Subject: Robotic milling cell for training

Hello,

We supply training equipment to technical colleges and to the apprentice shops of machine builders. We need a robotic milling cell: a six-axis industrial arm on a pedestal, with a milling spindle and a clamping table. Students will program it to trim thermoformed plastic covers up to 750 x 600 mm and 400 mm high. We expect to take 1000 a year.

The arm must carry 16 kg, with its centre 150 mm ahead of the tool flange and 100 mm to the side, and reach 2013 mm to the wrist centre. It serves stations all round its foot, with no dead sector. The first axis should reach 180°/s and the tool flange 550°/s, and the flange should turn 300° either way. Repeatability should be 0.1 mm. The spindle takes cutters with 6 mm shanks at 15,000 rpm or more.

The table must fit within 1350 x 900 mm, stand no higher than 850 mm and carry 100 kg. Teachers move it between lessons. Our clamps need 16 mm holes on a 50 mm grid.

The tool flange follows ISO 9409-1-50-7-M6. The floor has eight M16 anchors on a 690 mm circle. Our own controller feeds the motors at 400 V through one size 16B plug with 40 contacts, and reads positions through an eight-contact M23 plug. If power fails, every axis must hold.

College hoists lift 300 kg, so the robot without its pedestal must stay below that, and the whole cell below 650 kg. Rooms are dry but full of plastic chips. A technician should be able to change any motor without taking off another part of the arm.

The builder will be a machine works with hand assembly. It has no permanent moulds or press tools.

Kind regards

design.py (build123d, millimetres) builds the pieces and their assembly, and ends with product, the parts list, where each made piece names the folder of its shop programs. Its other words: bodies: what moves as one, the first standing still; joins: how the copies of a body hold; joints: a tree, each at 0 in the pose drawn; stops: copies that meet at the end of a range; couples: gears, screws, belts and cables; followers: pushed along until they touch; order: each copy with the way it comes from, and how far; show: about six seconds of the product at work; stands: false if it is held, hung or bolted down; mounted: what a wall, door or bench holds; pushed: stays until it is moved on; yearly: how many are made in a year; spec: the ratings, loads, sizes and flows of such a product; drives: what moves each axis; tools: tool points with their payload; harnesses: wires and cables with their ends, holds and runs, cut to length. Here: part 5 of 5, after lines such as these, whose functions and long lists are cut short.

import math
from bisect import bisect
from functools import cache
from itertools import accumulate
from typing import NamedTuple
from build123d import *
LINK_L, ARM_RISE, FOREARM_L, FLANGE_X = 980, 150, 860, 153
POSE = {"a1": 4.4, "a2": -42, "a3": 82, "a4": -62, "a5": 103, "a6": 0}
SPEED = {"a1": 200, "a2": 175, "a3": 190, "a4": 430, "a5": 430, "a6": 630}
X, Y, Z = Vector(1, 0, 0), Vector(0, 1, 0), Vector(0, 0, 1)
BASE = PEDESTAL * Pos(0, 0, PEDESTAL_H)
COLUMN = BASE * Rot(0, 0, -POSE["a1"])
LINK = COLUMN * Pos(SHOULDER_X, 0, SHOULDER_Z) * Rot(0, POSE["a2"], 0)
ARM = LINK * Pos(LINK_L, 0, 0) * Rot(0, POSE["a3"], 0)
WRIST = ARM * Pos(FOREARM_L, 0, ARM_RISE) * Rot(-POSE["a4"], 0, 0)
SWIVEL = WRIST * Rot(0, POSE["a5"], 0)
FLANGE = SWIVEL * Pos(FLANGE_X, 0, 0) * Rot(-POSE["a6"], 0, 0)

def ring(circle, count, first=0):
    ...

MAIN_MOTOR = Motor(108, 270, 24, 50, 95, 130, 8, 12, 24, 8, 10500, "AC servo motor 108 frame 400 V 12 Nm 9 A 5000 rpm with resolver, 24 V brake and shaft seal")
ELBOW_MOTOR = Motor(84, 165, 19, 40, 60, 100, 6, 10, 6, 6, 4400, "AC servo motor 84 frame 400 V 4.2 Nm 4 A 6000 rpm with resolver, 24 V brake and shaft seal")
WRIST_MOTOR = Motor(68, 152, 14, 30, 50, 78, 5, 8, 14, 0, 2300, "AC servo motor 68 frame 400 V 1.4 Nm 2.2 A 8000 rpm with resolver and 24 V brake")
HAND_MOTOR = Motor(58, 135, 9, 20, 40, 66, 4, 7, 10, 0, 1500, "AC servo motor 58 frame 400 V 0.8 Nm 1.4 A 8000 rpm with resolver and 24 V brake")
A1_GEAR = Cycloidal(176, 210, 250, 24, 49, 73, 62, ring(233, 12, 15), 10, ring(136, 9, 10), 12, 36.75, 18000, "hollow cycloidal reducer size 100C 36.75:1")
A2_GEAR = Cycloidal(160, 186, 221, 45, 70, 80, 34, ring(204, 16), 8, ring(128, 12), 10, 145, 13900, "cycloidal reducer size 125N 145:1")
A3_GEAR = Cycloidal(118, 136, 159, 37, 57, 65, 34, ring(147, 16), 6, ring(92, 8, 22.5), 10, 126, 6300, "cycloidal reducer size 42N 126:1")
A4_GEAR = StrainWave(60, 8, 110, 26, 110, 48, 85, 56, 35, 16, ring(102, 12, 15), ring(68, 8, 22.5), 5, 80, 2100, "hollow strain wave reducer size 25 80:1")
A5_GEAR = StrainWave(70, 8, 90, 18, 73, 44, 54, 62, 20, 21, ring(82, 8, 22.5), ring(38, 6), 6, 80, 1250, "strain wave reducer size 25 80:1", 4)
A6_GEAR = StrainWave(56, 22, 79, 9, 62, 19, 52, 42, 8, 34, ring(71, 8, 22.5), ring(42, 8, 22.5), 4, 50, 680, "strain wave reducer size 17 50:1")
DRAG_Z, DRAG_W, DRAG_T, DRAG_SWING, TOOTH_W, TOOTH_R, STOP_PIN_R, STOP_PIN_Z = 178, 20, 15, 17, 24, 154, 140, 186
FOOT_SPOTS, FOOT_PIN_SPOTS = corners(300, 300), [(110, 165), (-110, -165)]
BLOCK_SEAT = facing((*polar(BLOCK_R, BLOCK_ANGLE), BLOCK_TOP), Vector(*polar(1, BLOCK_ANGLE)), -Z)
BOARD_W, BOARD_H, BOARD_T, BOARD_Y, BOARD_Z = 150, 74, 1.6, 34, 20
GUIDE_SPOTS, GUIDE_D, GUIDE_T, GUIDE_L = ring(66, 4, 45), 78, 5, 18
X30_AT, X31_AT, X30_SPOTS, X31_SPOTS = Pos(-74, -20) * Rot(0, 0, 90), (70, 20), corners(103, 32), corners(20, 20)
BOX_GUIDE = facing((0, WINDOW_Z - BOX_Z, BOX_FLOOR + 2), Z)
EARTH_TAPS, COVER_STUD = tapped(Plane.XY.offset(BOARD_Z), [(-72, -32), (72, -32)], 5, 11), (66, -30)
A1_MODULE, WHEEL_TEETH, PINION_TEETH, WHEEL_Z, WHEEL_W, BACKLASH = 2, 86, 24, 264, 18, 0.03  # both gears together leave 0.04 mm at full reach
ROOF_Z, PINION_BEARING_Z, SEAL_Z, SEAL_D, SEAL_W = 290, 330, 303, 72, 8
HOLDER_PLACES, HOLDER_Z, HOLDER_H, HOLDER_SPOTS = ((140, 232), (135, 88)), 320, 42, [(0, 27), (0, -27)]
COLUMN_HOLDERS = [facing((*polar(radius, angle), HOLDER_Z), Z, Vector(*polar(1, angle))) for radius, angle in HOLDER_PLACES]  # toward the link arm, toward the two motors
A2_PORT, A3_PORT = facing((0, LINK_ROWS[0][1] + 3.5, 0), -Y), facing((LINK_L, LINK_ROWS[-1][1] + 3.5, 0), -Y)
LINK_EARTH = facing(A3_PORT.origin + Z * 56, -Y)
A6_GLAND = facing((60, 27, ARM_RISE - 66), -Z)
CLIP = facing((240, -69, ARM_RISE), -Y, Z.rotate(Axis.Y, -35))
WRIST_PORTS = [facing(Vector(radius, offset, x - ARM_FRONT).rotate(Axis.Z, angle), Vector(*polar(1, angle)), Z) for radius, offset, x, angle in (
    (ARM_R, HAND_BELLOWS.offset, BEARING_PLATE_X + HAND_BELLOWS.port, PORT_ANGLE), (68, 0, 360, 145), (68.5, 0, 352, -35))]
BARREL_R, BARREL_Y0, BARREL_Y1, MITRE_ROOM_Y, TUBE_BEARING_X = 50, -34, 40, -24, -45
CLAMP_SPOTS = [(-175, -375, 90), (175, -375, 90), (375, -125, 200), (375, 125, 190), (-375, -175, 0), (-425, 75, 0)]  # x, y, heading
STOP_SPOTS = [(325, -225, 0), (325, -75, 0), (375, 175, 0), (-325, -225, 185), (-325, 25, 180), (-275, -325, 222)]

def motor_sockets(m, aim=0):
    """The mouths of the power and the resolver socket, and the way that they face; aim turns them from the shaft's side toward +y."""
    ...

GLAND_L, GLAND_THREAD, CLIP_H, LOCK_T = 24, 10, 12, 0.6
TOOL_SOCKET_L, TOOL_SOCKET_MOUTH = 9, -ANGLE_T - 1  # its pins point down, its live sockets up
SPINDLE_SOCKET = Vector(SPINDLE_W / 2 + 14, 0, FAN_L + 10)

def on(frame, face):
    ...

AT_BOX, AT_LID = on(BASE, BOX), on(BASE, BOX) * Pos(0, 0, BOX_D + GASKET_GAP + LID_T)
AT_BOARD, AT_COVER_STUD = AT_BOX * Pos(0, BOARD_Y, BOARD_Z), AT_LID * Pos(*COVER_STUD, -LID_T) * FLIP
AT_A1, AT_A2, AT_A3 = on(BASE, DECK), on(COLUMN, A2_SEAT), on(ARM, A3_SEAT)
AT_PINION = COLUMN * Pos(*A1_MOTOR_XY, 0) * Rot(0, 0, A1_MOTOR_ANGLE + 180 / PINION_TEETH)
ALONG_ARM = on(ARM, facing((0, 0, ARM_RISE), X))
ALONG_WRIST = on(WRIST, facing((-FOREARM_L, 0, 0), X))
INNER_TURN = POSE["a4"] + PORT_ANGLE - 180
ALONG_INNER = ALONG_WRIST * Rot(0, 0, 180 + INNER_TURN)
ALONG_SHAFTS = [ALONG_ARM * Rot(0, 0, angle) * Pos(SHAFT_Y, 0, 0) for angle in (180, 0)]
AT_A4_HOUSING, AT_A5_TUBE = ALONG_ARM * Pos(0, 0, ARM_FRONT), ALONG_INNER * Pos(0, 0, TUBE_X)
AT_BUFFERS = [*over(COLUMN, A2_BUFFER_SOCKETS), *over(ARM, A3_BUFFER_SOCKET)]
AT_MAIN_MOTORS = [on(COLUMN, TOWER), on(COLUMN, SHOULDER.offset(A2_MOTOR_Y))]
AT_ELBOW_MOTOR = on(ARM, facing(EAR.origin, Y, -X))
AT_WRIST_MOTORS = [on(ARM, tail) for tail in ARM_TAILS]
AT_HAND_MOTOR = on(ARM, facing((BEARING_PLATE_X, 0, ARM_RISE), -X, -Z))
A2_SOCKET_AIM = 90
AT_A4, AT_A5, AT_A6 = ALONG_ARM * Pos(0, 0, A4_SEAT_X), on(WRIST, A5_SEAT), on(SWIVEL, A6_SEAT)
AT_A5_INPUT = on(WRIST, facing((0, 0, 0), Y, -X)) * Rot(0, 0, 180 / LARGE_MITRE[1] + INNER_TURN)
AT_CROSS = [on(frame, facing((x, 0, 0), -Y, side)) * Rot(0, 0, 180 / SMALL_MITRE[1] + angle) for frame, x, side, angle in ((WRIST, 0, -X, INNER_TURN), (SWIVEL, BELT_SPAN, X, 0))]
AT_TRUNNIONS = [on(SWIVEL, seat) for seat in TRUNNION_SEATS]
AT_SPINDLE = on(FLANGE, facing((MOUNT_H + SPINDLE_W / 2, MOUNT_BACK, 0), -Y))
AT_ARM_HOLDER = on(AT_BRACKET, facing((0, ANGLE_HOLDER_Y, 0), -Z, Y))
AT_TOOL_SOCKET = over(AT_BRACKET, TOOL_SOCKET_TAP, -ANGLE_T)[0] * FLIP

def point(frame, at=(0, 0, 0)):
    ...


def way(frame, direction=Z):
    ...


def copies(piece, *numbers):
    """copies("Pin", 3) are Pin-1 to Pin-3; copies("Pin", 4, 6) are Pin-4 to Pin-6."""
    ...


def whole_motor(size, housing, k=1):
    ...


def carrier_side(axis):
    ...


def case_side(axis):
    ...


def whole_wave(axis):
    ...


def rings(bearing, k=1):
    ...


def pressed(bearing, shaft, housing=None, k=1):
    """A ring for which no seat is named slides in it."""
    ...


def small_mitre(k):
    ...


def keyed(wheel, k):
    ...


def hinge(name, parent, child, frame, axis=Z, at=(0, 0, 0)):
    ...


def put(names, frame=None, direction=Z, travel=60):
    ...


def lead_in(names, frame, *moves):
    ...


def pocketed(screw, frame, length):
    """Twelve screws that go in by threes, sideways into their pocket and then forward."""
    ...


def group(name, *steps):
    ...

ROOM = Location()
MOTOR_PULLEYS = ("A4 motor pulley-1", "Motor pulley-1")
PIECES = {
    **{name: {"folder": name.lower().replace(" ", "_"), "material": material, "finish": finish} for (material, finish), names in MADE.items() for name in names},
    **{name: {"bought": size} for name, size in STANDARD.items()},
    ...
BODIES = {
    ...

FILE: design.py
    "swivel": ["Swivel housing-1", "A5 flexspline-1", "A5 cap-1", *copies("Cap rim screw", 8), *copies("Cap hub screw", 6), *copies("Trunnion", 2), *copies("Trunnion screw", 8),
               "Swivel bearing inner ring-1", *copies("Shaft bearing outer ring", 4), "Wrist belt-1", "Tension slide-1", *copies("Slide lock screw", 2), "Slide adjusting screw-1", "Roller spacer-1",
               *copies("Slide washer", 2), "Tension roller-1", "Roller washer-1", "Roller screw-1", "Cover gasket-1", *copies("Cover stop ring", 9), "Belt cover-1", *copies("Cover lock washer", 9),
               *copies("Belt cover screw", 9), "A6 circular spline-1", "A6 roller bearing-1", *copies("A6 case screw", 8), *copies("Port plug", 5, 6), "Gauge cartridge-3"],
    "flange": ["Tool flange-1", "A6 flexspline-1", *copies("Tool flange screw", 8), "Tool pin-1", "Spindle bracket-1", *copies("Spindle bracket screw", 4), *copies("Spindle screw", 4),
               "Spindle body-1", "Spindle stator-1", "Spindle hood-1", "Spindle grille-1", "Spindle terminal box-1"],
    "spindle": ["Spindle rotor-1", "Cutter-1"],
    "a1 wheel": ["A1 input gear-1", "A1 wheel-1", *copies("A1 wheel screw", 6), "Wheel bearing inner ring-1"],
    "a1 rotor": ["Main motor rotor-1", "A1 pinion shaft-1", "Input set screw-1", "Pinion bearing inner ring-1"],
    "a2 rotor": ["Main motor rotor-2", "A2 input gear-1", "Input set screw-2"],
    "a3 rotor": ["Elbow motor rotor-1", "A3 input gear-1", "Input set screw-3"],
    "a4 input": ["A4 wave generator-1", "A4 pulley-1", *copies("A4 pulley screw", 6)],
    **{f"a{3 + k} rotor": [f"Wrist motor rotor-{k}", f"Wrist coupling-{k}", *copies("Wrist coupling screw", 2 * k - 1, 2 * k), f"Connecting shaft-{k}", *copies("Bush bearing inner ring", 2 * k - 1, 2 * k),
                           *keyed(wheel, k)] for k, wheel in enumerate(MOTOR_PULLEYS, 1)},
    "a5 input": ["A5 wave generator-1", "Large mitre gear-2", "Short key-3", "Hub set screw-6"],
    "a5 tube": ["A5 tube-1", "Tube spacer-1", "Large mitre gear-1", "A5 pulley-1", *copies("Short key", 2), "Hub set screw-5", *copies("A6 shaft bearing outer ring", 2),
                "Pulley bearing inner ring-1", "Tube bearing inner ring-1"],
    "a6 input": ["A6 wave generator-1", *small_mitre(4)],
    "a6 front shaft": ["Cross shaft-2", "Mitre shim-3", *small_mitre(3), *keyed("Front pulley-1", 4), *copies("Shaft bearing inner ring", 3, 4)],
    "a6 rear shaft": ["Cross shaft-1", "Mitre shim-2", *small_mitre(2), *keyed("Rear pulley-1", 3), *copies("Shaft bearing inner ring", 2)],
    "a6 rotor": ["A6 motor rotor-1", "A6 coupling-1", *copies("A6 coupling screw", 2), "A6 shaft-1", *copies("A6 shaft bearing inner ring", 2), "Mitre shim-1", *small_mitre(1)],
}

JOINS = [
    # MAG fillet welds of the pedestal, the table's frame and its top
    *[["Pedestal tube-1", plate, "weld"] for plate in ("Floor plate-1", "Pedestal top-1")],
    *[[gusset_, other, "weld"] for gusset_ in copies("Gusset", 8) for other in ("Floor plate-1", "Pedestal tube-1", "Pedestal top-1")],
    *[[f"Long rail-{level + i}", f"Short rail-{level + j}", "weld"] for level in (0, 2) for i in (1, 2) for j in (1, 2)],
    *[[f"Table leg-{k}", f"Long rail-{level + (2 if k < 3 else 1)}", "weld"] for level in (0, 2) for k in range(1, 5)],
    *[[f"Rail cap-{k}", f"Long rail-{(k + 1) // 2}", "weld"] for k in range(1, 9)],
    *[[f"Castor pad-{k}", f"Long rail-{2 if k < 3 else 1}", "weld"] for k in range(1, 5)],
    *[["Table top-1", plate, "weld"] for plate in (*copies("Long apron", 2), *copies("Short apron", 2), *copies("Table rib", 3))],
    *[[rib, rail, "weld"] for rib in copies("Table rib", 3) for rail in copies("Long rail", 3, 4)],
    *[[pin, "Pedestal top-1", "press"] for pin in ("Base pin-1", "Diamond pin-1")], ["Cable tube-1", "Base-1", "press"], ["Tube seal-1", "Column-1", "press"], ["Tool pin-1", "Spindle bracket-1", "press"],
    *pressed("Wheel", "A1 input gear-1"), *pressed("Tube", "A5 tube-1"), *pressed("Swivel", None, "Wrist head-1"),
    *[join for k in (1, 2) for join in pressed("A6 shaft", "A6 shaft-1", k=k)],
    *[join for k in range(1, 5) for join in pressed("Shaft", f"Cross shaft-{(k + 1) // 2}", f"Trunnion-{(k + 1) // 2}", k)],
    *[join for k in range(1, 5) for join in pressed("Bush", f"Connecting shaft-{(k + 1) // 2}", f"Eccentric bush-{(k + 1) // 2}", k)],
    *[[pin, "Column-1", "press"] for pin in ("Stop pin-1", *copies("Buffer pin", 2))], ["Buffer pin-3", "Arm-1", "press"],
    ["A5 pulley-1", "A5 tube-1", "press"], *[[bush, "Cable tube-1", "press"] for bush in copies("Edge bush", 2)],
    *[[f"Wrist coupling-{k}", f"{shaft}-{k}", "clamp"] for k in (1, 2) for shaft in ("Wrist motor rotor", "Connecting shaft")],
    *[["A6 coupling-1", shaft, "clamp"] for shaft in ("A6 motor rotor-1", "A6 shaft-1")],
    # Retaining compound, against a shoulder
    ["Wheel bearing outer ring-1", "Column-1", "glue"], ["Tube bearing outer ring-1", "Wrist head-1", "glue"], ["A6 shaft bearing outer ring-2", "A5 tube-1", "glue"],
    *pressed("Pinion", "A1 pinion shaft-1", "Column-1"), *pressed("Pulley", "A5 tube-1", "Bearing plate-1"),
    ["Cutter-1", "Spindle rotor-1", "press"],
    ["Workpiece-1", "Table top-1", "rests"],
]
# The ranges are the arm's own. In the cell the controller keeps it clear of table and work, and within what the spindle's cable allows.
JOINTS = [
    hinge("a1", "base", "column", AT_A1, -Z, (0, 0, 36)), hinge("a2", "column", "link arm", LINK, Y), hinge("a3", "link arm", "arm", ARM, Y),
    hinge("a4", "arm", "wrist", AT_A4, -Z, (0, 0, 17)), hinge("a5", "wrist", "swivel", WRIST, Y), hinge("a6", "swivel", "flange", FLANGE, -X),
    {**hinge("drag ring", "base", "drag ring", BASE, -Z, (0, 0, DRAG_Z + 4)), "range": [-DRAG_SWING, DRAG_SWING], "lifts_off": True},  # it lies in its greased track by its weight
    hinge("spindle", "flange", "spindle", AT_SPINDLE, at=(0, 0, 100)),
    hinge("a1 wheel", "column", "a1 wheel", COLUMN, at=(0, 0, ROOF_Z)), hinge("a1 rotor", "column", "a1 rotor", AT_MAIN_MOTORS[0]),
    hinge("a2 rotor", "column", "a2 rotor", AT_MAIN_MOTORS[1]), hinge("a3 rotor", "arm", "a3 rotor", AT_ELBOW_MOTOR),
    hinge("a4 input", "arm", "a4 input", AT_A4, -Z), hinge("a4 rotor", "arm", "a4 rotor", AT_WRIST_MOTORS[0]),
    # The wrist's drives are coupled: the A5 motor also follows A4, and the A6 motor A4 and A5, which the controller makes up for.
    hinge("a5 input", "wrist", "a5 input", AT_A5), hinge("a5 tube", "wrist", "a5 tube", WRIST, -X, (TUBE_BEARING_X, 0, 0)), hinge("a5 rotor", "arm", "a5 rotor", AT_WRIST_MOTORS[1]),
    hinge("a6 input", "swivel", "a6 input", AT_A6), hinge("a6 front shaft", "swivel", "a6 front shaft", AT_TRUNNIONS[1]),
    hinge("a6 rear shaft", "wrist", "a6 rear shaft", AT_TRUNNIONS[0]), hinge("a6 rotor", "wrist", "a6 rotor", AT_HAND_MOTOR),
]
COUPLES = [
    {"follows": "a1 wheel", "drive": "a1", "ratio": A1_GEAR.ratio, "between": ["A1 input gear-1", "A1 carrier-1"], "unit": True},
    {"follows": "a1 rotor", "drive": "a1 wheel", "ratio": -WHEEL_TEETH / PINION_TEETH, "between": ["A1 pinion shaft-1", "A1 wheel-1"]},
    {"follows": "a2 rotor", "drive": "a2", "ratio": 1 - A2_GEAR.ratio, "between": ["A2 input gear-1", "A2 case-1"], "unit": True},
    {"follows": "a3 rotor", "drive": "a3", "ratio": A3_GEAR.ratio - 1, "between": ["A3 input gear-1", "A3 crankshaft-1"], "unit": True},
    {"follows": "a4 input", "drive": "a4", "ratio": A4_GEAR.ratio + 1, "between": ["A4 wave generator-1", "A4 circular spline-1"], "unit": True},
    {"follows": "a4 rotor", "drive": "a4 input", "between": ["A4 motor pulley-1", "A4 pulley-1"], "belt": "Arm belt-1"},
    {"follows": "a5 input", "drive": "a5", "ratio": -A5_GEAR.ratio, "between": ["A5 wave generator-1", "A5 flexspline-1"], "unit": True},
    {"follows": "a5 tube", "drive": "a5 input", "ratio": -1, "between": ["Large mitre gear-1", "Large mitre gear-2"]},
    {"follows": "a5 rotor", "drive": "a5 tube", "between": ["Motor pulley-1", "A5 pulley-1"], "belt": "Arm belt-2"},
    {"follows": "a6 input", "drive": "a6", "ratio": A6_GEAR.ratio, "between": ["A6 wave generator-1", "A6 flexspline-1"], "unit": True},
    {"follows": "a6 front shaft", "drive": "a6 input", "ratio": -1, "between": ["Small mitre gear-3", "Small mitre gear-4"]},
    {"follows": "a6 rear shaft", "drive": "a6 front shaft", "between": ["Rear pulley-1", "Front pulley-1"], "belt": "Wrist belt-1"},
    {"follows": "a6 rotor", "drive": "a6 rear shaft", "ratio": -1, "between": ["Small mitre gear-1", "Small mitre gear-2"]},
]
# Rated and peak torques are the reducers'; each motor gives more through its gearing.
DRIVES = [
    {"joint": "a1", "by": ["A1 motor housing-1", "Main motor rotor-1"], "rated": 980, "peak": 2450, "speed": SPEED["a1"], "brake": True},
    {"joint": "a2", "by": ["A2 motor housing-1", "Main motor rotor-2"], "rated": 1225, "peak": 3060, "speed": SPEED["a2"], "brake": True},
    {"joint": "a3", "by": ["Elbow motor housing-1", "Elbow motor rotor-1"], "rated": 412, "peak": 1029, "speed": SPEED["a3"], "brake": True},
    {"joint": "a4", "by": ["Wrist motor housing-1", "Wrist motor rotor-1"], "rated": 82, "peak": 178, "speed": SPEED["a4"], "brake": True},
    {"joint": "a5", "by": ["Wrist motor housing-2", "Wrist motor rotor-2"], "rated": 82, "peak": 178, "speed": SPEED["a5"], "brake": True, "with": "a4"},
    {"joint": "a6", "by": ["A6 motor housing-1", "A6 motor rotor-1"], "rated": 21, "peak": 44, "speed": SPEED["a6"], "brake": True, "with": "a4"},  # and with a5
    {"joint": "spindle", "by": ["Spindle body-1", "Spindle rotor-1"], "rated": 0.4, "peak": 0.6, "speed": 108000},
]
ORDER = [
    group("a1 reducer", put([*carrier_side("A1"), *case_side("A1"), "A1 input gear-1"]), put("A1 wheel-1", ROOM), put(copies("A1 wheel screw", 6), ROOM), put(rings("Wheel"), ROOM)),
    group("foot", put("Base-1"), put("Cable tube-1", ROOM, Z, 150), put("Edge bush-1", ROOM, -Z, 170), put(["Deck O-ring-1", "Drag ring-1", "Edge bush-2"], ROOM, Z, 160), put("Oil plug-6", BASE, Y),
          put("Gauge block-1", on(BASE, BLOCK_SEAT)), put(copies("Gauge block screw", 2), on(BASE, BLOCK_SEAT))),
    *[group(f"buffer {k}", put(f"Buffer pin-{k}"), put(f"Buffer-{k}", place, -Z, 80)) for k, place in enumerate(AT_BUFFERS, 1)],
    put("Column-1"), put(["Tube seal-1", "Skirt O-ring-1", "Stop pin-1"], ROOM, -Z, 100), put("@a1 reducer", ROOM, -Z, 100), put(copies("A1 case screw", 12), ROOM, -Z, 80), put("@foot", ROOM, -Z, 200),
    put(copies("A1 carrier screw", 9), ROOM, -Z, 220), put(["Oil plug-1", "Gauge cartridge-1"], ROOM, Z, 40), put("Long gauge cartridge-1", COLUMN, Y, 100),
    put("@buffer 1", COLUMN, -Y), put("@buffer 2", COLUMN, -Y),
    put("Window O-ring-1", AT_BOX), put("Connector box-1", AT_BOX), put([*copies("Box screw", 4), *copies("Earth lock washer", 2)], AT_BOX, Z, 140), put(copies("Earth screw", 2), AT_BOX, Z, 140),
    put("Box hose flange-1", AT_BOX, Z, 140), put(copies("Box flange screw", 4), AT_BOX, Z, 140),
    put("Resolver board-1", AT_BOX, Z, 140), put(copies("Board screw", 4), AT_BOX, Z, 140),
    group("a1 pinion", put("A1 pinion shaft-1"), put(rings("Pinion"), ROOM, Z, 130)),
    group("a1 motor", put(whole_motor("Main", "A1 motor housing-1")), put("@a1 pinion", ROOM, -Z), put("Input set screw-1", AT_PINION, -X)),
    put("Main motor O-ring-1", ROOM), put("@a1 motor", ROOM, Z, 420), put(copies("Main motor screw", 4), ROOM, Z, 300),
    group("link arm", put("Link arm-1"), put([*carrier_side("A2"), *case_side("A2")], LINK, Y), put([*carrier_side("A3"), *case_side("A3")], LINK, Y),
          put([*copies("A2 case screw", 16), *copies("A3 case screw", 16)], LINK, Y, 100), put(["Shoulder hose flange-1", "Elbow hose flange-1", "Earth lock washer-3"], LINK, -Y),
          put([*copies("Link flange screw", 8), "Earth screw-3"], LINK, -Y)),
    put("Shoulder O-ring-1", LINK, -Y), put("@link arm", LINK, -Y, 180), put(copies("A2 carrier screw", 12), LINK, Y, 100),
    group("motor plate", put("Motor plate-1"), put("Plate O-ring-1", LINK, -Y)), put("@motor plate", LINK, Y), put([*copies("Motor plate screw", 8), *copies("Oil plug", 2, 3)], LINK, Y),
    group("a2 motor", put(whole_motor("Main", "A2 motor housing-1", 2)), put("A2 input gear-1", LINK, -Y), put("Input set screw-2", AT_MAIN_MOTORS[1], -X)),
    put("Main motor O-ring-2", LINK, Y), put("@a2 motor", LINK, Y, 200), put(copies("Main motor screw", 5, 8), LINK, Y, 300),
    group("arm", put("Arm-1"), put("@buffer 3", ARM, -Y), put(["Cable clip-1", "Ear O-ring-1"], ARM, -Y), put(["Long gauge cartridge-2", "Elbow motor O-ring-1"], ARM, Y, 100),
          put("A6 gland-1", ARM, -Z, 30), put("Oil plug-4", ARM, -Z), put("Oil plug-5", ARM, -X)),
    put("@arm", ARM, Y, 100), put(copies("A3 carrier screw", 8), ARM, Y, 80),
    group("a3 motor", put(whole_motor("Elbow", "Elbow motor housing-1")), put("A3 input gear-1", ARM, -Y), put("Input set screw-3", AT_ELBOW_MOTOR, -X)),
    put("@a3 motor", ARM, Y, 200), put(copies("Elbow motor screw", 4), ARM, Y, 200),
    put(["Column hose holder-1", "Motor hose holder-1"], ROOM), put(copies("Column holder screw", 4), ROOM),
    group("cable bracket", put("Cable bracket-1"), put("Tool socket-1", ARM, -Z)), put("@cable bracket", ARM, Y), put(copies("Cable bracket screw", 2), ARM, Y),
    put("Arm hose holder-1", ARM, -Z), put(copies("Arm holder screw", 2), ARM, -Z),
    # The wrist is built, tensioned and greased on the bench. It goes on and off as one unit with the A6 motor and both connecting shafts, and only its pilot has to find its place
    group("a6 shaft", put("A6 shaft-1"), put(rings("A6 shaft", 1), ARM, -X, 90)),
    group("a5 tube", put("A5 tube-1"), put("Short key-1", ALONG_INNER, X), put("A5 pulley-1", ARM, -X), put(rings("Pulley"), ARM, -X), put("@a6 shaft", ARM, -X, 560), put(rings("A6 shaft", 2), ARM, X)),
    *[group(f"cartridge {k}", put(f"Connecting shaft-{k}"), put(rings("Bush", 2 * k - 1), shaft, Z, 90), put(f"Eccentric bush-{k}", shaft, Z, 90), put(rings("Bush", 2 * k), shaft),
            *[put(part, shaft, side) for part, side in zip(keyed(wheel, k), (Z, X, Z, X))]) for k, (shaft, wheel) in enumerate(zip(ALONG_SHAFTS, MOTOR_PULLEYS), 1)],
    group("a6 motor", put(whole_motor("A6", "A6 motor housing-1")), put("A6 coupling-1", ARM, X), put(copies("A6 coupling screw", 2), ALONG_INNER, X)),
    group("tube gear", put("Large mitre gear-1"), put("Hub set screw-5", ALONG_INNER, X)),
    group("wrist head", put("Wrist head-1"), put(rings("Tube"), ARM, -X, 150), put(rings("Swivel"), WRIST, -Y), put("Port plug-3", WRIST, Z), put("Port plug-4", WRIST, -Z)),
    group("a5 reducer", put(whole_wave("A5")), put("Short key-3", AT_A5_INPUT, X), put("Large mitre gear-2", WRIST, -Y), put("Hub set screw-6", AT_A5_INPUT, X)),
    *[group(f"cross shaft {k}", put(f"Cross shaft-{k}"), put(rings("Shaft", 2 * k - 1), WRIST, -Y, 80), put(f"Trunnion-{k}", WRIST, -Y, 80), put(rings("Shaft", 2 * k), WRIST, -Y),
            *[put(part, WRIST, Y) for part in (f"Mitre shim-{k + 1}", *small_mitre(k + 1))], put(f"Pulley shim-{k + 2}", WRIST, -Y), put(f"Long key-{k + 2}", AT_CROSS[k - 1], X)) for k in (1, 2)],
    group("tensioner", put("Tension slide-1"), *[put(part, WRIST, -Y) for part in ("Roller spacer-1", "Tension roller-1", "Roller washer-1", "Roller screw-1")]),
    group("a6 reducer", put(whole_wave("A6")), *[put(part, SWIVEL, -X) for part in small_mitre(4)]),
    group("wrist", put(whole_wave("A4")), put("A4 pulley-1", ARM, -X), put(copies("A4 pulley screw", 6), ARM, -X), put("A4 housing-1", ARM, -X, 100), put(copies("A4 case screw", 12), ARM, X),
          put("Gauge cartridge-2", ARM, -Z), put("Arm belt-1", ARM, -X, 90),
          put("Forearm-1", ARM, X), put(copies("Forearm screw", 8), ARM, X, 280), put("@wrist head", ARM, X), *pocketed("Wrist head screw", ALONG_WRIST, 22), put("@a5 tube", ARM, -X, 580),
          lead_in("Tube spacer-1", WRIST, X * 30, Y * 80), lead_in("Short key-2", WRIST, Y.rotate(Axis.X, INNER_TURN) * -3, X * 26, Y * 80), lead_in("@tube gear", WRIST, X * 24, Y * 80),
          *[lead_in(part, WRIST, X * 14, Y * 80) for part in ("Mitre shim-1", *small_mitre(1))],
          put("Arm belt-2", ARM, -X, 90), put("Bearing plate-1", ARM, -X), put(copies("Bearing plate screw", 4), ARM, -X, 80), put("@cartridge 1", ARM, -X, 100), put("@cartridge 2", ARM, -X, 100),
          put(copies("Bush washer", 4), ARM, -X), put(copies("Bush screw", 4), ARM, -X), put("@a6 motor", ARM, -X, 400), put(copies("A6 motor screw", 4), ARM, -X, 160),
          *[put(f"Wrist plug-{k}", on(AT_A4_HOUSING, port)) for k, port in enumerate(WRIST_PORTS, 1)],
          put("Swivel housing-1", SWIVEL, X, 130), put("@a5 reducer", WRIST, Y, 90), put(copies("A5 case screw", 8), WRIST, Y, 70),
          put("Port plug-5", SWIVEL, Z, 25), put(["Port plug-6", "Gauge cartridge-3"], SWIVEL, -Z, 25),
          put("A5 cap-1", WRIST, Y), put([*copies("Cap rim screw", 8), *copies("Cap hub screw", 6)], WRIST, Y),
          *[step for k in (1, 2) for step in (put(f"@cross shaft {k}", WRIST, -Y, 80), put(copies("Trunnion screw", 4 * k - 3, 4 * k), WRIST, -Y))],
          *[put(parts, WRIST, -Y) for parts in ("@tensioner", copies("Slide washer", 2), copies("Slide lock screw", 2), "Front pulley-1", "Wrist belt-1", "Rear pulley-1")],
          put("Hub set screw-3", AT_CROSS[0], X, 20), put("Hub set screw-4", AT_CROSS[1], X, 20), put("Slide adjusting screw-1", SWIVEL, Z, 25),
          *[put(parts, WRIST, -Y) for parts in ("Cover gasket-1", copies("Cover stop ring", 9), "Belt cover-1", copies("Cover lock washer", 9), copies("Belt cover screw", 9))],
          *[put(parts, SWIVEL, X) for parts in ("@a6 reducer", copies("A6 case screw", 8), "Tool flange-1", copies("Tool flange screw", 8))]),
    put("@wrist", ARM, X, 400), *pocketed("A4 housing screw", ALONG_ARM, 27),
    # A wrist motor goes on and off alone: its coupling is clamped to the connecting shaft through the port in the arm's flank
    *[step for k, shaft in enumerate(ALONG_SHAFTS, 1) for step in (
        group(f"a{3 + k} motor", put(whole_motor("Wrist", f"Wrist motor housing-{k}", k)), put(f"Wrist coupling-{k}", shaft), put(copies("Wrist coupling screw", 2 * k - 1, 2 * k), shaft, X)),
        put(f"@a{3 + k} motor", ARM, -X, 80), put(copies("Wrist motor screw", 4 * k - 3, 4 * k), ARM, -X, 170), put(f"Port plug-{k}", shaft, X))],
    group("spindle bracket", put("Spindle bracket-1"), put("Tool pin-1", SWIVEL, -X)), put("@spindle bracket", SWIVEL, X), put(copies("Spindle bracket screw", 4), SWIVEL, X, 80),
    put([f"Spindle {part}-1" for part in ("body", "stator", "hood", "grille", "terminal box", "rotor")], SWIVEL, X), put(copies("Spindle screw", 4), SWIVEL, X, 120), put("Cutter-1", AT_SPINDLE),
    group("box cover", put("Box cover-1"), put(["Motor socket-1", "Data socket-1", "Cover earth stud-1"], AT_BOX), put([*copies("Motor socket screw", 4), *copies("Data socket screw", 4)], AT_BOX),
          put([*copies("Motor socket nut", 4), *copies("Data socket nut", 4), "Earth lock washer-4"], AT_BOX, -Z), put("Cover earth nut-1", AT_BOX, -Z)),
    put("Box gasket-1", AT_BOX), put(copies("Box stop ring", 9), AT_BOX), put("@box cover", AT_BOX), put(copies("Box cover screw", 9), AT_BOX),
    put("Base cover-1", ROOM, -Z), put(copies("Base cover screw", 6), ROOM, -Z),
    # The finished robot is set on its pedestal
    group("pedestal", put("Floor plate-1"), put("Pedestal tube-1", ROOM), put(copies("Gusset", 8), ROOM, Z, 300), put("Pedestal top-1", ROOM), put(["Base pin-1", "Diamond pin-1"], ROOM)),
    put("@pedestal", ROOM, -Z), *[lead_in(f"Base {part}-{k}", BASE, Z * 60, Y * v) for k, (_, v) in enumerate(FOOT_SPOTS, 1) for part in ("washer", "bolt")],
    group("table", put("Long rail-1"), put(copies("Short rail", 2), ROOM, Y), put("Long rail-2", ROOM, Y), put(copies("Table leg", 4), ROOM), put(copies("Long rail", 3, 4), ROOM),
          put(copies("Short rail", 3, 4), ROOM, Z, 80), put(copies("Rail cap", 8)[::2], ROOM, -X), put(copies("Rail cap", 8)[1::2], ROOM, X), put(copies("Table rib", 3), ROOM), put("Table top-1", ROOM),
          put("Short apron-1", ROOM, X), put("Short apron-2", ROOM, -X), put("Long apron-1", ROOM, -Y), put("Long apron-2", ROOM, Y),
          put(copies("Castor pad", 4), ROOM, -Z), put([*copies("Castor frame", 4), *copies("Castor wheel", 4)], ROOM, -Z, 100), put(copies("Castor screw", 16), ROOM, -Z, 100),
          put("Workpiece-1", ROOM), put(copies("Table stop", 6), ROOM, Z, 400), put(copies("Stop screw", 6), ROOM, Z, 400),
          *[put([f"Clamp {part}-{k}" for part in ("stand", "arm", "lever", "grip")], ROOM, Z, 420) for k in range(1, 7)],
          *[lead_in(f"Table nut-{k}", ROOM, Z * -40, Y * -y, Z * -720) for k, (_, y, _) in enumerate((*CLAMP_SPOTS, *STOP_SPOTS), 1)]),
    lead_in("@table", ROOM, Y * 250, X * 1400),
]

# ---------------------------------------------------------------- Wiring
# Supply rails, all from the controller cabinet:
#   400 V three-phase, one servo amplifier a motor, on X30: A1 and A2 9 A over 2.5 mm2; A3 4 A over 0.75 mm2; A4 and A5 2.2 A, A6 1.4 A over 0.5 mm2.
#   400 V three-phase from the spindle's inverter, on X30: 1.8 A over a screened cable to the tool socket under the arm, and on over the spindle's own.
#   24 V from the amplifiers' brake outputs, on X30: 0.3 to 0.8 A a brake over 0.34 mm2, insulated like the phases beside it. The brakes close without current, and the cabinet's stop button cuts amplifiers and brakes.
#   24 V 0.15 A on X31 for the resolver board, fused there. It excites the six resolvers and reads them and the winding sensors over one screened cable each, and answers over RS-422.
#   The amplifiers and the inverter limit their own current, behind the cabinet's breakers.
#   Each screen has a contact of its own. Those of the resolver cables reach the earthed box through the board's four screws, and that of the spindle cable through X30's frame.
MOTORS = {  # housing, place, motor, aim of its sockets, wire, amps, amps of its brake
    1: ("A1 motor housing-1", AT_MAIN_MOTORS[0], MAIN_MOTOR, 0, 2.5, 9, 0.8), 2: ("A2 motor housing-1", AT_MAIN_MOTORS[1], MAIN_MOTOR, A2_SOCKET_AIM, 2.5, 9, 0.8),
    3: ("Elbow motor housing-1", AT_ELBOW_MOTOR, ELBOW_MOTOR, 0, 0.75, 4, 0.6), 4: ("Wrist motor housing-1", AT_WRIST_MOTORS[0], WRIST_MOTOR, 0, 0.5, 2.2, 0.4),
    5: ("Wrist motor housing-2", AT_WRIST_MOTORS[1], WRIST_MOTOR, 0, 0.5, 2.2, 0.4), 6: ("A6 motor housing-1", AT_HAND_MOTOR, HAND_MOTOR, 0, 0.5, 1.4, 0.3)}
# The A6 motor is plugged while the finished wrist hangs in front of the arm; the slack is drawn back through the gland as the wrist goes on
PLUGGED_LATER = {4: {"after": "Port plug-2"}, 5: {"after": "Port plug-2"}, 6: {"after": "Tool flange screw-8"}}
PHASES = {"U": "brown", "V": "black", "W": "grey", "PE": "green-yellow"}
MOTOR_PINS = (1, 2, 6, 3, 4, 5)  # U, V, W, earth and the brake in a six-pole M23 or M17 power plug, whose third contact leads and is bonded to the shell
RESOLVER_CORES = {"EXC{}+": "white", "SIN{}+": "green", "COS{}+": "grey", "TEMP{}": "blue", "SCREEN": "screen", "EXC{}-": "brown", "SIN{}-": "yellow", "COS{}-": "pink", "GND": "red"}  # twisted pairs
DATA_CORES = {"+24V": "red", "TX+": "white", "RX+": "green", "SYNC+": "grey", "GND": "blue", "TX-": "brown", "RX-": "yellow", "SYNC-": "pink"}
AT_X30, AT_X31 = AT_LID * X30_AT * Pos(0, 0, -14), AT_LID * Pos(*X31_AT, -12)
X30_PINS = {**{str(k + 1): point(AT_X30, (7 * (k % 10) - 31.5, 7 * (k // 10) - 10.5, 0)) for k in range(40)},
            "PE": point(AT_X30, (-39, 0, 0)), "PE2": point(AT_X30, (39, 0, 0)), "SCREEN": point(AT_X30, (39, 10.5, 0))}
# The greased trunk lies in a loose turn on the base cover, which opens and closes as A1 turns
BASE_LOOP = [(-160, -4, 80), (-100, -45, 62), (-35, -108, 38), (55, -115, 25), (122, -40, 24), (112, 62, 24), (30, 122, 24), (-55, 100, 28), (-68, 40, 58), (-30, 5, 105), (-3, 0, 160), (0, 0, 250)]
SPINDLE_LOOP = [(-205, 30, 1535), (-270, 110, 1620), (-295, 100, 1720), (-245, 20, 1770), (-155, -65, 1750),
                (-45, -165, 1675), (70, -270, 1560), (165, -375, 1420), (215, -445, 1280), (205, -460, 1150)]


def hold(frame, at, along, by=None):
    return {"at": point(frame, at), "along": way(frame, Vector(along).normalized()), **({"by": by} if by else {})}


def led(frame, *spots):
    return [point(frame, spot) for spot in spots]


def solder_cups(socket, frame, spots):
    return {"on": socket, "by": "solder", "at": point(frame), "out": way(frame, -Z), "pins": {str(k): point(frame, spot) for k, spot in enumerate(spots, 1)}}


def motor_ends(k):
    housing, frame, m, aim, *_ = MOTORS[k]
    mouths, out = motor_sockets(m, aim)
    plugs = ("M23 6", "M23 12") if m is MAIN_MOTOR else ("M17 6", "M17 12")
    return {f"{kind}{k}": {"on": housing, "by": plug, "at": point(frame, mouth), "out": way(frame, out), "row": way(frame, X), "keyed": "by length and label", **PLUGGED_LATER.get(k, {})}
            for kind, plug, mouth in zip(("xm", "xp"), plugs, mouths)}


def motor_wires(k):
    *_, size, amps, brake = MOTORS[k]
    cores = [*((phase + str(k) * (phase != "PE"), size, colour, amps * (phase != "PE")) for phase, colour in PHASES.items()), (f"BRAKE{k}+", 0.34, "red", brake), (f"BRAKE{k}-", 0.34, "blue", brake)]
    return [[net, f"x30.{6 * k - 6 + pin}", f"xm{k}.{MOTOR_PINS[pin - 1]}", f"{mm2} mm2 flex 600 V {colour}", load] for pin, (net, mm2, colour, load) in enumerate(cores, 1)]


def resolver_cable(k):
    return {"kind": "8x0.14 screened robot cable 600 V", "d": 5.4, "from": f"x{k}", "to": f"xp{k}",
            "cores": [[net.format(k), str(pin), str(pin), colour, 0.03] for pin, (net, colour) in enumerate(RESOLVER_CORES.items(), 1)]}


def spindle_cable(source, pins, plug):
    cores = [*((phase + "7", colour, 1.8) for phase, colour in PHASES.items() if phase != "PE"), ("SCREEN", "screen", 0), ("PE", PHASES["PE"], 0)]
    return {"kind": "4x0.5 screened robot cable 600 V", "d": 6.2, "from": source, "to": plug, "cores": [[net, pins[k], str(k + 1), colour, amps] for k, (net, colour, amps) in enumerate(cores)]}


def tool_end(z, heading):
    return {"on": "Tool socket-1", "by": "M12 power 5", "at": point(AT_TOOL_SOCKET, (0, 0, z)), "out": way(AT_TOOL_SOCKET, Z if z > 0 else -Z), "row": way(ARM, Z.cross(heading)), "exit": way(ARM, heading)}


HARNESSES = [
    {"name": "Cable set", "after": "Arm holder screw-2",
     "ends": {"x30": {"on": "Motor socket-1", "by": "ferrule", "at": point(AT_X30), "out": way(AT_X30, -Z), "pins": X30_PINS},
              "earth": {"on": "Earth screw-1", "by": "ring M5", "at": point(AT_BOX, (*EARTH_TAPS.spots[0], BOARD_Z)), "out": way(AT_BOX, -Y), "row": way(AT_BOX)},
              "bond": {"on": "Earth screw-3", "by": "ring M5", "at": point(on(LINK, LINK_EARTH)), "out": way(LINK), "row": way(LINK, -Y)},
              **{f"x{k}": {"board": "Resolver board-1", "ref": f"J{k}", "keyed": "by label"} for k in MOTORS},
              **{end: entry for k in MOTORS for end, entry in motor_ends(k).items()}, "tool": tool_end(TOOL_SOCKET_L, X.rotate(Axis.Z, 20))},
     # The set is clamped on both sides of A1, A2 and A3
     "holds": {"box": hold(on(AT_BOX, BOX_GUIDE), (0, 0, GUIDE_L / 2), -Z, "Box hose flange-1"),
               "tube fork": hold(COLUMN, (0, 0, 340), Z),
               "column": hold(on(COLUMN, COLUMN_HOLDERS[0]), (0, 0, HOLDER_H), X, "Column hose holder-1"),
               "motors": hold(on(COLUMN, COLUMN_HOLDERS[1]), (0, 0, HOLDER_H), X, "Motor hose holder-1"),
               "shoulder": hold(on(LINK, A2_PORT), (0, 0, GUIDE_L / 2), -Z, "Shoulder hose flange-1"),
               "elbow": hold(on(LINK, A3_PORT), (0, 0, GUIDE_L / 2), Z, "Elbow hose flange-1"),
               "arm": hold(AT_ARM_HOLDER, (0, 0, HOLDER_H), X, "Arm hose holder-1"),
               "gland": {**hold(on(ARM, A6_GLAND), (0, 0, 0.75 * GLAND_L), -Z, "A6 gland-1"), "after": "A4 housing screw-12"},
               "column fork": hold(COLUMN, (-15, 190, 366), (-1, 1, 0.2)),
               "arm fork": hold(ARM, (25, 78, 64), (-1, -0.6, 0))},
     "runs": [["x30", 155, *led(AT_BOX, (-62, -22, 62), (-14, -58, 70)), "box"], ["x30", 150, *led(AT_BOX, (-85, -72, 60)), "earth"],
              *[[f"x{k}", length, *led(AT_BOX, (10 * k - 35, 5, 85)), "box"] for k, length in enumerate((190, 185, 180, 180, 185, 190), 1)],
              {"via": ["box", 1200, *led(BASE, *BASE_LOOP), "tube fork"], "cover": "braid"},
              {"via": ["tube fork", 175, *led(COLUMN, (-28, -36, 386)), "column"], "cover": "braid"},
              {"via": ["tube fork", 165, *led(COLUMN, (2, 44, 384)), "motors", 60, "column fork"], "cover": "sleeve"},
              *[{"via": ["column fork", length, *led(COLUMN, (x + 10, 195, 410), (x, 135, 500)), end], "cover": "sleeve"} for x, length, end in ((-112, 290, "xm1"), (-80, 275, "xp1"))],
              *[{"via": ["column fork", length, *led(COLUMN, (-55, y, 400), (-10, y, 445)), end], "cover": "sleeve"} for y, length, end in ((232, 215, "xm2"), (292, 295, "xp2"))],
              {"via": ["column", 660, *led(COLUMN, (-115, -215, 372), (-20, -365, 440), (125, -340, 510)), "shoulder"], "cover": "conduit 24"},
              {"via": ["shoulder", 1095, *led(LINK, (50, -155, 0), (330, -190, 0), (700, -182, 0), (930, -142, 0)), "elbow"], "cover": "braid"},
              ["elbow", 125, *led(LINK, (LINK_L, -232, 35), (LINK_L, -212, 84)), "bond"],
              {"via": ["elbow", 630, *led(ARM, (15, -295, -2), (70, -342, -5), (130, -270, -10), (138, -90, -18)), "arm"], "cover": "sleeve"},  # a free loop stands round, not flat
              {"via": ["arm", 230, *led(ARM, (128, 125, -2), (82, 128, 48)), "arm fork"], "cover": "sleeve"},
              *[{"via": ["arm fork", length, *led(ARM, (-35, 35, 52), (-60, 32, z + 8)), end], "cover": "sleeve"} for z, length, end in ((12, 170, "xm3"), (-12, 195, "xp3"))],
              *[{"via": ["arm fork", length, *led(ARM, (-60, 30, 70), (-105, y + 12, 70)), end], "cover": "sleeve"} for y, length, end in ((-51, 245, "xm4"), (-26, 220, "xp4"))],
              *[{"via": ["arm fork", 190, *led(ARM, (-75, y + 30, 76)), end], "cover": "sleeve"} for y, end in ((26, "xm5"), (51, "xp5"))],
              {"via": ["arm", 310, *led(ARM, (110, 125, -45), (72, 62, -48), (60, 27, 25)), "gland"], "cover": "sleeve"},
              *[["gland", length, *led(ARM, (52, y, 128)), end] for y, length, end in ((0, 125, "xm6"), (16, 118, "xp6"))],
              {"via": ["arm", 225, *led(ARM, (165, 122, -18), (218, 108, -25), (222, 64, -27)), "tool"], "cover": "sleeve"}],
     "wires": [*[wire for k in MOTORS for wire in motor_wires(k)],
               ["PE", "x30.PE", "earth.1", "2.5 mm2 flex 600 V green-yellow"], ["PE", "x30.PE2", "bond.1", "1.5 mm2 flex 600 V green-yellow"]],
     "cables": [*map(resolver_cable, MOTORS), spindle_cable("x30", ("37", "38", "39", "SCREEN", "40"), "tool")]},
    # A wearing part with a plug at each end, changed without touching the cable set
    {"name": "Spindle cable", "after": "Cutter-1",
     "ends": {"tool": tool_end(TOOL_SOCKET_MOUTH, X),
              "spindle": {"on": "Spindle terminal box-1", "by": "M12 power 5", "at": point(AT_SPINDLE, SPINDLE_SOCKET), "out": way(AT_SPINDLE, -Z), "row": way(AT_SPINDLE, X)}},
     "holds": {"clip": hold(on(ARM, CLIP), (0, 0, CLIP_H), X, "Cable clip-1")},
     "runs": [{"via": ["tool", 250, *led(ARM, (245, 10, 56), (268, -65, 98)), "clip"], "cover": "sleeve"},
              {"via": ["clip", 1660, *led(ROOM, *SPINDLE_LOOP), "spindle"], "cover": "violet sleeve"}],
     "cables": [spindle_cable("tool", "12345", "spindle")]},
    {"name": "Data lead", "after": "Arm holder screw-2",
     "ends": {"board": {"board": "Resolver board-1", "ref": "J7", "keyed": "by label"}, "x31": solder_cups("Data socket-1", AT_X31, ring(11, 8))},
     "runs": [{"via": ["board", 140, *led(AT_BOX, (80, -25, 65)), "x31"], "cover": "twisted"}],
     "wires": [[net, f"board.{pin}", f"x31.{pin}", f"AWG24 {colour}", 0.3] for pin, (net, colour) in enumerate(DATA_CORES.items(), 1)]},
    {"name": "Cover earth lead", "after": "Arm holder screw-2",
     "ends": {"box": {"on": "Earth screw-2", "by": "ring M5", "at": point(AT_BOX, (*EARTH_TAPS.spots[1], BOARD_Z)), "out": way(AT_BOX, -Y), "row": way(AT_BOX)},
              "cover": {"on": "Cover earth stud-1", "by": "ring M5", "at": point(AT_COVER_STUD), "out": way(AT_BOX, -Y), "row": way(AT_COVER_STUD)}},
     "runs": [["box", 170, *led(AT_BOX, (80, -84, 45), (75, -84, 95)), "cover"]],
     "wires": [["PE", "box.1", "cover.1", "2.5 mm2 flex green-yellow"]]},
]

MILLING = [
    (-1, 0.5, -4.5, -1.5, 1.2, -4.1, 0.4), (-0.9, -0.2, -22.6, -7.2, 8.8, -22.1, 0.5), (5.4, -33.1, 32, 77.4, -142.9, -101.9, 1.2), (5.4, -29.3, 35.8, 75.4, -150.2, -99.2, 0.4),
    (-6.1, -30.2, 36.9, 59.7, -149.8, -88.4, 0.6), (-17.4, -28.7, 34.8, 44.2, -150.5, -77.8, 0.6), (-19.2, -35.7, 44.5, 42.6, -153.4, -77.4, 0.4), (-18, -36.1, 33.6, 40.3, -142.6, -72.9, 0.4),
    (-0.9, -0.2, -22.6, -7.2, 8.8, -22.1, 1.2), (-1, 0.7, -4.4, -1.5, 1, -3.7, 0.5), (0, 0, 0, 0, 0, 0, 0.4)]

product = {
    "name": "Six-axis milling robot, 16 kg, 2013 mm, with pedestal and clamping table",
    "yearly": 1000,
    "pieces": PIECES,
    "bodies": BODIES,
    "joins": JOINS,
    "joints": JOINTS,
    "couples": COUPLES,
    "followers": [{"joint": "drag ring", "between": ["Drag ring-1", "Stop pin-1"], "pushed": True}],
    "stops": [{"joint": "drag ring", "at": side * DRAG_SWING, "between": ["Drag ring-1", "Base-1"]} for side in (-1, 1)],
    "drives": DRIVES,
    "tools": [{"on": "Tool flange-1", "at": point(FLANGE), "payload_kg": 16}],
    "order": ORDER,
    "harnesses": HARNESSES,
    "show": [{"move": {**dict(zip(POSE, angles)), "spindle": 900 * k}, "seconds": seconds} for k, (*angles, seconds) in enumerate(MILLING, 1)],
    "stands": False,
    # Eight M16 anchors of the building hold the floor plate. The table isn't fixed, but stands by its weight
    "mounted": ["Floor plate-1", *copies("Castor frame", 4)],
    # The arm weighs about 255 kg; pedestal 135, spindle 5 and table 190 kg are estimates.
    "spec": {"grams": 585000, "volts": 400},
}
